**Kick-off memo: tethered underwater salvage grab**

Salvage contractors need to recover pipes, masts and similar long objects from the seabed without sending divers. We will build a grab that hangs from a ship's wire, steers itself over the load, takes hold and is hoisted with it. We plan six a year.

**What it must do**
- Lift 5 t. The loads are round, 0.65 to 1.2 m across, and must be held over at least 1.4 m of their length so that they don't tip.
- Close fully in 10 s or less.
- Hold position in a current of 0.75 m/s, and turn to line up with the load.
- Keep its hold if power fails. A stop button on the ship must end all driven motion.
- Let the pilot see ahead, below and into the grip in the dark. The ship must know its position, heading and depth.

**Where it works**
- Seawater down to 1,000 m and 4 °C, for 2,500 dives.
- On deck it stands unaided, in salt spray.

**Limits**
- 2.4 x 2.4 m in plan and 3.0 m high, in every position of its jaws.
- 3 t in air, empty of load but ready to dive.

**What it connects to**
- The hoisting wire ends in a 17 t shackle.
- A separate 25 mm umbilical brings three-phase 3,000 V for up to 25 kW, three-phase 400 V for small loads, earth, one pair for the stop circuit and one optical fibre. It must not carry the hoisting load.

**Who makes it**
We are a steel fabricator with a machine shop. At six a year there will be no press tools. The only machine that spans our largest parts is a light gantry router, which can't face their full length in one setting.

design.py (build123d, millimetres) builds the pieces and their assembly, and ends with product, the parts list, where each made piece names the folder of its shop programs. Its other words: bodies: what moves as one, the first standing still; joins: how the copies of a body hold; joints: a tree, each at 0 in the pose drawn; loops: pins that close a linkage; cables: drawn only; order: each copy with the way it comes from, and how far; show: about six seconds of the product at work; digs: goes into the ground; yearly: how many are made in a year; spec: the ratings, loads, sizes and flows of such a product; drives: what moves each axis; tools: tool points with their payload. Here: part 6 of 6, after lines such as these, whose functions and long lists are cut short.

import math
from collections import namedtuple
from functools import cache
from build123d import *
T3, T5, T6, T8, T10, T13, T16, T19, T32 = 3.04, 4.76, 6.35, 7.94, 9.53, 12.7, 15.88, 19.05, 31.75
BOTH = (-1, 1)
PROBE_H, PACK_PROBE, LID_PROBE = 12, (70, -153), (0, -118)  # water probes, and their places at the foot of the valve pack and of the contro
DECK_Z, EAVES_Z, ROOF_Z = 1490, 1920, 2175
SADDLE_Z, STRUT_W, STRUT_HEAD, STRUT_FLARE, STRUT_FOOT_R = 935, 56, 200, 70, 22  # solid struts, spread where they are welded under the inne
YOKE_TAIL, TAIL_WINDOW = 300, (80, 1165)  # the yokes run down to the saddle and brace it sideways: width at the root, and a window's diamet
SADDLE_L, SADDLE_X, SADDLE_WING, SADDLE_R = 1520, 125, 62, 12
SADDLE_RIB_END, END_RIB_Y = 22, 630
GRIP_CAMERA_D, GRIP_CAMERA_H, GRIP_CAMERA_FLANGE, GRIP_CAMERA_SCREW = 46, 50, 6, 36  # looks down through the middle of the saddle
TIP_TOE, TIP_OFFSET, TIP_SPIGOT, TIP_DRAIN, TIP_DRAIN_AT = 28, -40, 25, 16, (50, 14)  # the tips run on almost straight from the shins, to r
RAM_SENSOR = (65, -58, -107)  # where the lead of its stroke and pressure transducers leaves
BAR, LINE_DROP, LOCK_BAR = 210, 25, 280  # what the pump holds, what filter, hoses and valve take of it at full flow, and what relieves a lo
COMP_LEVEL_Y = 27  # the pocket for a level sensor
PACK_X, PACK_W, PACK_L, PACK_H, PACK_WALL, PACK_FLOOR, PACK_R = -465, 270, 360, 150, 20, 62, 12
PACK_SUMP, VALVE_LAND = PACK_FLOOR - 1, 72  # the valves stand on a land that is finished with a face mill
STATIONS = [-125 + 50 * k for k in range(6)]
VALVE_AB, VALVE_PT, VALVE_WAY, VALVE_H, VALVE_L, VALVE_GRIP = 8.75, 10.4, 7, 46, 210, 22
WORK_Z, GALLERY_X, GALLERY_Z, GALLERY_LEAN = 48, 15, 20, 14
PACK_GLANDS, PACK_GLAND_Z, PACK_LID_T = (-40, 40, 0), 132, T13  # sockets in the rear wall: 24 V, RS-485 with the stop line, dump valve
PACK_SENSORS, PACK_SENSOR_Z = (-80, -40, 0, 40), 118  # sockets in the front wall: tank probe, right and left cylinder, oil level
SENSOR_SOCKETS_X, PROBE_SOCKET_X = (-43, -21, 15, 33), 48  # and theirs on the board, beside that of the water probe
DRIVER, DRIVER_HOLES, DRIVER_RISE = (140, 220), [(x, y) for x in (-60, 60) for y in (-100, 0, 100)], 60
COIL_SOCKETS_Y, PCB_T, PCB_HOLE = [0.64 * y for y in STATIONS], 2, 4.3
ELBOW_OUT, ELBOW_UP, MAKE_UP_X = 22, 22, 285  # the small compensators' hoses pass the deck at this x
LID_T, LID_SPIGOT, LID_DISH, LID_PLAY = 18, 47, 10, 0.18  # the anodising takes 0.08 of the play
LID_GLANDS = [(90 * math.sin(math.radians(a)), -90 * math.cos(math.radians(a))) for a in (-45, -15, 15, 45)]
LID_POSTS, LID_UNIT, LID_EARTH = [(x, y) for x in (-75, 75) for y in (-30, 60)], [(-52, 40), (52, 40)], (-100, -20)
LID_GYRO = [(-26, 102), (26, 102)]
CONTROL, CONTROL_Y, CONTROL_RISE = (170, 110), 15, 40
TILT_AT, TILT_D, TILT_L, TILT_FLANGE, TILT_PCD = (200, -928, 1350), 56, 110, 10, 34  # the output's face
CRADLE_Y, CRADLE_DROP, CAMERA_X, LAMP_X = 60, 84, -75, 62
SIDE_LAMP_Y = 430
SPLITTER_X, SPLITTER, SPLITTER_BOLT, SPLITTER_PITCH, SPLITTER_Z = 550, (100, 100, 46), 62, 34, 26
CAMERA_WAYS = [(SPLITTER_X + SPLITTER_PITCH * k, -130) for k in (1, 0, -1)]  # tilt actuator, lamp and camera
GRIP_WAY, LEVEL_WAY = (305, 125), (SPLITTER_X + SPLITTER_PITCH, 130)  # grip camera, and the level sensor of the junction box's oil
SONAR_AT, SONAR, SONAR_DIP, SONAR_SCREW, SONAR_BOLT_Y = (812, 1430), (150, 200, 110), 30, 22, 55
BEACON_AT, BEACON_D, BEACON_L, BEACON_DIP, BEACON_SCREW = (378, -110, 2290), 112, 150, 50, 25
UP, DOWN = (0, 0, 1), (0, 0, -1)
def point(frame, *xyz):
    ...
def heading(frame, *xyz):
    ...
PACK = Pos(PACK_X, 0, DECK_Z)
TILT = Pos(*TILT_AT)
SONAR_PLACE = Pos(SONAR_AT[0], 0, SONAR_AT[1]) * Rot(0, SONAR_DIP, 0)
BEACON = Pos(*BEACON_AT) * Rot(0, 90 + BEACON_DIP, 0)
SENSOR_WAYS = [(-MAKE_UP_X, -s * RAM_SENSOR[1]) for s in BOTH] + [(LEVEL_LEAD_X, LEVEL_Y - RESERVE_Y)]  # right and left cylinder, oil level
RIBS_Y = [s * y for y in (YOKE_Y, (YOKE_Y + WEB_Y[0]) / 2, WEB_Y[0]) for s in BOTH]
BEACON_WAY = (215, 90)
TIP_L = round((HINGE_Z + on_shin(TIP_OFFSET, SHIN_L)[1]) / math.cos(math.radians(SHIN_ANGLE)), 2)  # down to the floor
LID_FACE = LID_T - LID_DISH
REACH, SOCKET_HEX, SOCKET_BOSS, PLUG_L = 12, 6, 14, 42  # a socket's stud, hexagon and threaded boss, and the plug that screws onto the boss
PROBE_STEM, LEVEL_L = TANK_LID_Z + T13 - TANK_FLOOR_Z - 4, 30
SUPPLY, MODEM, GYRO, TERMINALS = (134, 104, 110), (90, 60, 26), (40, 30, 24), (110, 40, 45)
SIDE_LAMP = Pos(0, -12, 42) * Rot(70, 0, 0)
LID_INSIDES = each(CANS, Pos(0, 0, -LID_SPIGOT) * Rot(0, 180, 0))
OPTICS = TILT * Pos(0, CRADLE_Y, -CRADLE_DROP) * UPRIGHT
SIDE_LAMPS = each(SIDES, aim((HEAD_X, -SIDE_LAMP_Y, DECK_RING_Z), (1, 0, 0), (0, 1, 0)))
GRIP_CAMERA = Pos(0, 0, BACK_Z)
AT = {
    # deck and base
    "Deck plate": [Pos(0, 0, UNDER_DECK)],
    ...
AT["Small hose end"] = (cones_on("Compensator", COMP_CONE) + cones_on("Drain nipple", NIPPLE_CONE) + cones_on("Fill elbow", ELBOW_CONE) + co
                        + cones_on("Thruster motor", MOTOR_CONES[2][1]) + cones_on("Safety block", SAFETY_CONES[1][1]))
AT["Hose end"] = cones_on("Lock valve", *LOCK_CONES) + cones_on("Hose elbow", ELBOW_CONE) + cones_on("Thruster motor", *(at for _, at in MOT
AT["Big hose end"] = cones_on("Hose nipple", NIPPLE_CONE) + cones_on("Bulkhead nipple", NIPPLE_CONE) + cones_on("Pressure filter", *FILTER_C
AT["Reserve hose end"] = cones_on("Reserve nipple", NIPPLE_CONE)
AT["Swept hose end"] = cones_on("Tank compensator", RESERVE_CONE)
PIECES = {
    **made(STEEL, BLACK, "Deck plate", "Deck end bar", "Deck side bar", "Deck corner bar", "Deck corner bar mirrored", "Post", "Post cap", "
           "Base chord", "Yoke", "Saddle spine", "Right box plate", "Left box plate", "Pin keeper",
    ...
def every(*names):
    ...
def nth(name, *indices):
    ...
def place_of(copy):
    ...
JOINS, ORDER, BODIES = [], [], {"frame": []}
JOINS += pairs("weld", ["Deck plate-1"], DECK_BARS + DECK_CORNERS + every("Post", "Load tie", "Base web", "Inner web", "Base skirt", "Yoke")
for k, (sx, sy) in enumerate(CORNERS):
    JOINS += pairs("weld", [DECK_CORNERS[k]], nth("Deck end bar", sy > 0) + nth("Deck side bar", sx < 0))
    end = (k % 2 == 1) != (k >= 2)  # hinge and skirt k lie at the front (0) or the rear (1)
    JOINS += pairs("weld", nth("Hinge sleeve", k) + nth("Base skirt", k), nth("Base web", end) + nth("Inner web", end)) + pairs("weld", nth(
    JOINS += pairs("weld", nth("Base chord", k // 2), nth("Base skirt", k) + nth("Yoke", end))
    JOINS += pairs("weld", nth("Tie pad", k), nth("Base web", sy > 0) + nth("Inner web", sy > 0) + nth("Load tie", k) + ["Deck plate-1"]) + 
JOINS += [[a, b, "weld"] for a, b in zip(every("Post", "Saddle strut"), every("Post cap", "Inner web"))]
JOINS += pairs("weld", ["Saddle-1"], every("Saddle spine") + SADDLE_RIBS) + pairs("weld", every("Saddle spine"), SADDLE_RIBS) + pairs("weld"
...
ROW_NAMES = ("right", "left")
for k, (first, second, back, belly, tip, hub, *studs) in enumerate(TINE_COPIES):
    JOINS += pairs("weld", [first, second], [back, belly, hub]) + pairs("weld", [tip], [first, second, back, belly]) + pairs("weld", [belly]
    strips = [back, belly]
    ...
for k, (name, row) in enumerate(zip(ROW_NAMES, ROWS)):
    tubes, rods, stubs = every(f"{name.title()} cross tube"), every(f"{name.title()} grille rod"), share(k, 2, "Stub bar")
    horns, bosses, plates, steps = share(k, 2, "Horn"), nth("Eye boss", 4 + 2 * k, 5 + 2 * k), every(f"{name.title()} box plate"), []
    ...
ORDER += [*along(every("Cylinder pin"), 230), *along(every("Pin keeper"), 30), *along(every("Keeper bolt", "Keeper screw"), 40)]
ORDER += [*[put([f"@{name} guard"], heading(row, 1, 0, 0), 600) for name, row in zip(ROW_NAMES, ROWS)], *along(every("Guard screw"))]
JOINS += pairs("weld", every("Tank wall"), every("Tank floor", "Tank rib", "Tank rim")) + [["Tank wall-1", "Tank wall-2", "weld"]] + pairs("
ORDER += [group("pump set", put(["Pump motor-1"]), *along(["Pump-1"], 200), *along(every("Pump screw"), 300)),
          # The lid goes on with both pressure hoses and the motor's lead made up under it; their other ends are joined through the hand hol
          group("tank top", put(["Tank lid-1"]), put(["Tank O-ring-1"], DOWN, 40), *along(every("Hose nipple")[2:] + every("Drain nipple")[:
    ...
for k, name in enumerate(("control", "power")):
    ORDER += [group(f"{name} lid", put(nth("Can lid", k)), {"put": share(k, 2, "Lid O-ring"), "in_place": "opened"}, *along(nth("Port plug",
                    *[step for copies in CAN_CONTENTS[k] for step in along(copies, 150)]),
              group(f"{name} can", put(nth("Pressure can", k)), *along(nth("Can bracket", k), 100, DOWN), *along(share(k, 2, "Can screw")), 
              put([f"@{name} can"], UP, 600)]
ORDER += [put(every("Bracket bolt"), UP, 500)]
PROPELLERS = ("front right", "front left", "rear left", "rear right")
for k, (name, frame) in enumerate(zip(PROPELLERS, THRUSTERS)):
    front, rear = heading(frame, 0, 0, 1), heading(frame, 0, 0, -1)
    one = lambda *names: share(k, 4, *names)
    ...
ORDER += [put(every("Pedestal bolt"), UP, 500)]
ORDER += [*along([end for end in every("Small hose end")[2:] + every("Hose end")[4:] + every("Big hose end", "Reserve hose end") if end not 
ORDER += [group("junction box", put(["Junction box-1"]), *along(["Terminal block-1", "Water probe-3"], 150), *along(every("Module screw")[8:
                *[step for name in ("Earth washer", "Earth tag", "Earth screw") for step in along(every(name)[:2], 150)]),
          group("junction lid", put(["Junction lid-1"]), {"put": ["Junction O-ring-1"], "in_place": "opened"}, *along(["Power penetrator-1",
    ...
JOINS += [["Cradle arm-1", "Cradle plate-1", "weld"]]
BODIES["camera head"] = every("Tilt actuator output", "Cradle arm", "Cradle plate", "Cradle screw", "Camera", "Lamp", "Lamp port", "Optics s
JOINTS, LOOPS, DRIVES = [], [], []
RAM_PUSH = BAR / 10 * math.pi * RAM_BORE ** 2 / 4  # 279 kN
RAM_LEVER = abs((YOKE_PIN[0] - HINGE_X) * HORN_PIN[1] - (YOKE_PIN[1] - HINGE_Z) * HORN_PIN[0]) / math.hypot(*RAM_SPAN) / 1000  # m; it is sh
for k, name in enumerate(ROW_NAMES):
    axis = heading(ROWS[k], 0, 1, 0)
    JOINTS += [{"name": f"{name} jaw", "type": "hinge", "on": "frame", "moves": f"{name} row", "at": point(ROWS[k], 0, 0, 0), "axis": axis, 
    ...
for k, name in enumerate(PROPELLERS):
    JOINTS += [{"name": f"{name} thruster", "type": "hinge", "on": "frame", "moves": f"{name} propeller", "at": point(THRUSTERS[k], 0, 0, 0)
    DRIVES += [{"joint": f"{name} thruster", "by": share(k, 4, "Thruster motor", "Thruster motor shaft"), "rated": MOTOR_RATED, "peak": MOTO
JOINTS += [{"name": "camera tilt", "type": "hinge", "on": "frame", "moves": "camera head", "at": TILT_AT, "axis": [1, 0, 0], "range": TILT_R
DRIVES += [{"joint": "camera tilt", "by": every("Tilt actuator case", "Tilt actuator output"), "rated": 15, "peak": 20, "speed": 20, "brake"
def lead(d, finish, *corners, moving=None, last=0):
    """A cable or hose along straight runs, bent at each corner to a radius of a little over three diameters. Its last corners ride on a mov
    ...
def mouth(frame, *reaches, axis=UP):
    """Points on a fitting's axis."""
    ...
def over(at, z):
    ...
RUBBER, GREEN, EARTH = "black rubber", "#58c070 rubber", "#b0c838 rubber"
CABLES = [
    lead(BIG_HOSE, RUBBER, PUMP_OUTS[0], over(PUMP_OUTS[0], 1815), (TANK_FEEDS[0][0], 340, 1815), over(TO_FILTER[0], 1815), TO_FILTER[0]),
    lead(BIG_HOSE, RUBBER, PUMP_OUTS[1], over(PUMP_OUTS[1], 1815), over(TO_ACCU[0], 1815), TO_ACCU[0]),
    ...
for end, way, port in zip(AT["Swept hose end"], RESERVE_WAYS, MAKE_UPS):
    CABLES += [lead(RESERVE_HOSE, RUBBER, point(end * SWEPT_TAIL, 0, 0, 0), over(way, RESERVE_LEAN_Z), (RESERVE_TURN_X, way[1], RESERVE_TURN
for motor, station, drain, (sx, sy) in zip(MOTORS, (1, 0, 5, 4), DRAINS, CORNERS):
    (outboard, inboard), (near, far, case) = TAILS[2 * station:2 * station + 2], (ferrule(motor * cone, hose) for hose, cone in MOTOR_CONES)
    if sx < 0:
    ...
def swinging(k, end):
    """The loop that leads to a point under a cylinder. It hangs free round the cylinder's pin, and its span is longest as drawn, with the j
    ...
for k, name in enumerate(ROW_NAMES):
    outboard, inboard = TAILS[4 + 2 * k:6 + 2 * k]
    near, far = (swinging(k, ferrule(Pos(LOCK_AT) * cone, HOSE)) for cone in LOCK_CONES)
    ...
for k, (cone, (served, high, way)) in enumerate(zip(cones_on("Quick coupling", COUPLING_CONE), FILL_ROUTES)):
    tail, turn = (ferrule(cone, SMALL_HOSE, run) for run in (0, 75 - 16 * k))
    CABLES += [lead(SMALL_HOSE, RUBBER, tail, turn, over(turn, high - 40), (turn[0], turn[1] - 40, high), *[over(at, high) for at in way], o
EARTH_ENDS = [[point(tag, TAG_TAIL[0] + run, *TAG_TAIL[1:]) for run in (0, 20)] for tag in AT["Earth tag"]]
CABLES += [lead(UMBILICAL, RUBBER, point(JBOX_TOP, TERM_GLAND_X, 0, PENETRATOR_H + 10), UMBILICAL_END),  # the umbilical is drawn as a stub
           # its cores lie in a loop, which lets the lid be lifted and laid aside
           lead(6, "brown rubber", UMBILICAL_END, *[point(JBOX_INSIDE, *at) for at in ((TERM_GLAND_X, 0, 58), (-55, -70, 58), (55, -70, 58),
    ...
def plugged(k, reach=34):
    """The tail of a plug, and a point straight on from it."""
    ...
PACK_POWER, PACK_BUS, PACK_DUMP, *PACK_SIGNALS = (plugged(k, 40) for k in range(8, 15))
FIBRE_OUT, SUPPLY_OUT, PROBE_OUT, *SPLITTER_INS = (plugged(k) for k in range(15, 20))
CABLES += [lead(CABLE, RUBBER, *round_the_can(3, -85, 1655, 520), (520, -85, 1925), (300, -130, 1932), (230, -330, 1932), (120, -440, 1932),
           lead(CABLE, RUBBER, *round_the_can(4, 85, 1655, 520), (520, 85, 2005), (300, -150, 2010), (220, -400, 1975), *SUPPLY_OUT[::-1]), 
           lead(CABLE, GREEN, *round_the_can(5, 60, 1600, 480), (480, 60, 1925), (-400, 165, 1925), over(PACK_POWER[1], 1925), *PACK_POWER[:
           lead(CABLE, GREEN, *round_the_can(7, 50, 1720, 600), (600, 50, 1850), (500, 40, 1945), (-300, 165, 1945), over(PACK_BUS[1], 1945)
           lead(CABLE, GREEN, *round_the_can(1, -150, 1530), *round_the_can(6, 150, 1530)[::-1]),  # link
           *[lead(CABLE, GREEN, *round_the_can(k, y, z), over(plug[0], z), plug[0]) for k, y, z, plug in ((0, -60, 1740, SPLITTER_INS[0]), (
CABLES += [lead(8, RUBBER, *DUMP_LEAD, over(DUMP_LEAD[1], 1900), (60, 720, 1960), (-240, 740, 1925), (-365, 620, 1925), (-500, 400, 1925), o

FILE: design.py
# The sensors' leads to the valve pack.
LEVEL_OUT = mouth(AT["Level sensor"][0], LEVEL_L)[0]
CABLES += [lead(8, RUBBER, *PROBE_OUT, (-260, 330, 2020), (-250, -200, 2020), (-380, -215, 1900), (PACK_SIGNALS[0][1][0], -260, 1720), *PACK_SIGNALS[0][::-1]),
           lead(8, RUBBER, *PACK_SIGNALS[1], over(PACK_SIGNALS[1][1], 1540), (-400, -240, 1540), (-MAKE_UP_X, -180, 1540), over(SENSOR_WAYS[0], 1540), over(SENSOR_WAYS[0], 1410), (270, RAM_SENSOR[1], 1410),
                *swinging(0, RAM_SENSOR), moving="right barrel", last=3),
           lead(8, RUBBER, *PACK_SIGNALS[2], (-440, -290, 1660), (-350, -250, 1660), (-270, -170, 1570), (-266, 10, 1570), over(SENSOR_WAYS[1], 1560), over(SENSOR_WAYS[1], 1410),
                *swinging(1, RAM_SENSOR), moving="left barrel", last=3),
           lead(8, RUBBER, *PACK_SIGNALS[3], (-390, -310, 1600), over(SENSOR_WAYS[2], 1560), over(SENSOR_WAYS[2], LEVEL_OUT[2]), LEVEL_OUT)]

# Inside the cans and the valve pack.
CONTROL_TOP, CONTROL_EDGES = CONTROL_RISE + PCB_T + 5, [CONTROL_Y + s * CONTROL[1] / 2 for s in BOTH]
MODEM_FACES, PINS_Z = [LID_UNIT[0][1] + s * MODEM[1] / 2 for s in BOTH], REACH - LID_FACE - LID_SPIGOT
INSIDE_A_CAN = lambda k, finish, *corners: lead(4, finish, *[point(LID_INSIDES[k], *corner) for corner in corners])
(EARTH_X, EARTH_Y), _, (DATA_X, DATA_Y), (FIBRE_X, FIBRE_Y) = [(-x, y) for x, y in LID_GLANDS]
CABLES += [INSIDE_A_CAN(0, "red rubber", (-x, y, PINS_Z), (-x, y, high), (plug_x, -62, high), (plug_x, CONTROL_EDGES[0], CONTROL_TOP))
           for (x, y), plug_x, high in zip(LID_GLANDS, (-12, -54, 42), (62, 70, 50))]  # to J4 and J5, J1 and J2, and J6
CABLES += [INSIDE_A_CAN(1, "red rubber", (-x, y, PINS_Z), (-x, y, 60), (-x, CONTROL_Y - SUPPLY[1] / 2, 60)) for x, y in LID_GLANDS]
CABLES += [INSIDE_A_CAN(0, "yellow rubber", (FIBRE_X, FIBRE_Y, PINS_Z), (FIBRE_X, FIBRE_Y, 15), (-30, -20, 15), (-30, MODEM_FACES[0], 15)),
           INSIDE_A_CAN(0, "grey rubber", (DATA_X + 4.5, DATA_Y, PINS_Z), (DATA_X + 4.5, DATA_Y, 15), (0, -20, 15), (0, MODEM_FACES[0], 15)),  # Ethernet, from the sensors' socket to the modem
           INSIDE_A_CAN(0, "grey rubber", (0, MODEM_FACES[1], 14), (0, LID_GYRO[0][1] - GYRO[1] / 2, 14)),  # heading sensor
           INSIDE_A_CAN(0, "red rubber", (35, MODEM_FACES[1], 14), (35, 90, 14), (50, 90, CONTROL_TOP), (50, CONTROL_EDGES[1], CONTROL_TOP)),
           INSIDE_A_CAN(0, "blue rubber", (FIBRE_X, FIBRE_Y - 4.5, PINS_Z), (FIBRE_X, FIBRE_Y - 4.5, 80), (-20, 92, 80), (-20, 92, CONTROL_TOP), (-20, CONTROL_EDGES[1], CONTROL_TOP)),  # stop loop and junction box, to J9
           INSIDE_A_CAN(0, "grey rubber", (DATA_X, DATA_Y - 4.5, PINS_Z), (DATA_X, DATA_Y - 4.5, 80), (15, 92, 80), (15, 92, CONTROL_TOP), (15, CONTROL_EDGES[1], CONTROL_TOP)),  # oil level, to J10
           INSIDE_A_CAN(0, "blue rubber", (-58, CONTROL_EDGES[1], CONTROL_TOP), (-58, 88, CONTROL_TOP), (-58, 88, 85), over(LID_PROBE, 85), over(LID_PROBE, PROBE_H)),
           lead(4, EARTH, *EARTH_ENDS[3], *[point(LID_INSIDES[1], x, EARTH_Y, z) for x, z in ((-LID_EARTH[0], 32), (EARTH_X + 4.5, 32), (EARTH_X + 4.5, PINS_Z))])]
BOARD_TOP = PACK_SUMP + DRIVER_RISE + PCB_T
CABLES += [lead(5, "red rubber", point(PACK, x, PACK_L / 2 - REACH, PACK_GLAND_Z), point(PACK, x, DRIVER[1] / 2, PACK_GLAND_Z)) for x in PACK_GLANDS]
CABLES += [lead(3, "grey rubber", *[point(PACK, *at) for at in ((x, REACH - PACK_L / 2, PACK_SENSOR_Z), (x, -152, PACK_SENSOR_Z), (socket_x, -120, BOARD_TOP + 5), (socket_x, -DRIVER[1] / 2, BOARD_TOP + 5))])
           for x, socket_x in zip(PACK_SENSORS, SENSOR_SOCKETS_X)]
CABLES += [lead(3, RUBBER, point(PACK, s * DRIVER[0] / 2, socket_y, BOARD_TOP + 5), point(PACK, s * 88, socket_y, BOARD_TOP + 5), point(PACK, s * 88, y, PACK_FLOOR + VALVE_H + 8), point(PACK, s * 88, y, PACK_FLOOR + VALVE_H - 2))
           for y, socket_y in zip(STATIONS, COIL_SOCKETS_Y) for s in BOTH]
CABLES += [lead(3, "blue rubber", point(PACK, PROBE_SOCKET_X, -DRIVER[1] / 2, BOARD_TOP + 5), point(PACK, *PACK_PROBE, BOARD_TOP + 5), point(PACK, *PACK_PROBE, PACK_SUMP + PROBE_H))]

# From the splitter to cameras, lamps, sonar and beacon.
*FRONT_OUTS, SONAR_OUT, RIGHT_LAMP_OUT, BEACON_OUT, LEFT_LAMP_OUT, GRIP_OUT, LEVEL_IN = (plugged(k, 30) for k in range(20, 29))
LEAD_Z, SIDE_LAMP_BACKS = DECK_Z + SPLITTER_Z, [mouth(lamp * SIDE_LAMP, -88, -30) for lamp in SIDE_LAMPS]


def to_the_front(k):
    """Down through the deck, and along under it to the camera head."""
    way, shift = CAMERA_WAYS[k], 14 * (1 - k)
    return FRONT_OUTS[k][0], over(way, LEAD_Z), over(way, 1430), (400 + shift, -300, 1430), (400 + shift, -755 - shift, 1430)


def looped(cable, tail):
    """Ends a lead in a free loop, which follows a tail on the camera head."""
    return {**cable, "through": cable["through"] + [["camera head", point(tail, 0, 0, 0), heading(tail, *UP)]]}


BOX_LEVEL = mouth(AT["Level sensor"][1], LEVEL_L + 150, LEVEL_L)
CABLES += [lead(8, RUBBER, LEVEL_IN[0], over(LEVEL_WAY, LEAD_Z), over(LEVEL_WAY, 1440), (625, LEVEL_WAY[1], 1415), (625, COMP_LEVEL_Y, 1415), *BOX_LEVEL),
           lead(8, GREEN, *SONAR_OUT, (770, 0, 1590), *mouth(SONAR_PLACE * Pos(-40, 0, SONAR[2] / 2), 75, 18)),
           lead(8, RUBBER, *RIGHT_LAMP_OUT, (672, -300, LEAD_Z - 8), (610, -370, LEAD_Z - 4), (620, -SIDE_LAMP_Y, LEAD_Z - 4), *SIDE_LAMP_BACKS[0]),
           lead(8, RUBBER, *LEFT_LAMP_OUT, (310, 25, LEAD_Z), (310, 25, 2050), (-420, 200, 2055), (-560, SIDE_LAMP_Y, 1945), (-560, SIDE_LAMP_Y, LEAD_Z - 4), *SIDE_LAMP_BACKS[1]),
           lead(8, RUBBER, *BEACON_OUT, (330, -SPLITTER_PITCH, LEAD_Z), (330, -SPLITTER_PITCH, 1960), over(BEACON_WAY, 2030), over(BEACON_WAY, 2260), (400, 90, 2260), (500, 0, 2190),
                *mouth(BEACON, BEACON_L / 2 + 95, BEACON_L / 2 + 20)),
           lead(8, RUBBER, *GRIP_OUT, over(GRIP_WAY, LEAD_Z + 4), over(GRIP_WAY, 1380), (60, 150, TAIL_WINDOW[1]), (0, 125, TAIL_WINDOW[1]), (0, 0, TAIL_WINDOW[1]), *mouth(GRIP_CAMERA, GRIP_CAMERA_H)),
           lead(8, RUBBER, *to_the_front(0), (414, -769, TILT_AT[2]), (414, TILT_AT[1], TILT_AT[2]), point(TILT, TILT_FLANGE + 0.5 + TILT_L + 5, 0, 0)),
           *[looped(lead(8, RUBBER, *to_the_front(k), (TILT_AT[0] + x, y, 1430), (TILT_AT[0] + x, -765, 1430)), OPTICS * Pos(x, 0, -16)) for k, x, y in ((1, LAMP_X, -735), (2, CAMERA_X, -705))]]

SPIN = lambda *turns: {f"{name} thruster": 360 * n for name, n in zip(PROPELLERS, turns)}
JAWS = lambda angle: {f"{name} jaw": angle for name in ROW_NAMES}
WORKING_LOAD = 5000

product = {
    "name": "Underwater salvage grab robot",
    "yearly": 6,
    "pieces": PIECES,
    "bodies": BODIES,
    "joins": JOINS,
    "joints": JOINTS,
    "loops": LOOPS,
    "drives": DRIVES,
    # Each row carries half of the load on its four tines; the half is listed on one tip
    "tools": [{"on": tip, "at": point(place_of(tip), TIP_L, TIP_OFFSET, 0), "payload_kg": WORKING_LOAD / 2} for tip in nth("Tine tip", 0, 2)],
    "digs": every("Tine tip"),  # they go into the seabed as the jaws close under a load
    "cables": CABLES,
    "order": ORDER,
    "show": [{"move": {"camera tilt": 90, **SPIN(2, 2, -2, -2)}, "seconds": 1.2}, {"move": {**JAWS(50), **SPIN(3, 3, -3, -3)}, "seconds": 2},
             {"move": {"camera tilt": 20, **SPIN(5, 1, -1, -5)}, "seconds": 1.2}, {"move": {**JAWS(0), "camera tilt": 0, **SPIN(6, 0, 0, -6)}, "seconds": 1.8}],
    "spec": {"grams": 2650000, "volts": 3000, "watts": 25000, "ip": 68,
             "loads": [{"joint": f"{name} jaw", "newton_metres": round(RAM_PUSH * RAM_LEVER, -2)} for name in ROW_NAMES]
             + [{"on": "Saddle-1", "newtons": 240000, "way": UP, "at": [0, y, SADDLE_Z - T8]} for y in (RIBS_Y[2], END_RIB_Y)]
             + [{"on": "Saddle-1", "newtons": 120000, "way": [1, 0, 1], "at": [SADDLE_X + SADDLE_WING / 2, RIBS_Y[2], SADDLE_Z - T8 - SADDLE_WING / 2]}],
             "flows": [{"of": "oil", "bar": BAR, "in": point(PACK, -GALLERY_X, 20 - PACK_L / 2, GALLERY_Z), "out": point(PACK, 0, STATIONS[-1] - VALVE_PT, PACK_FLOOR - 3), "bore": 6}]},
}
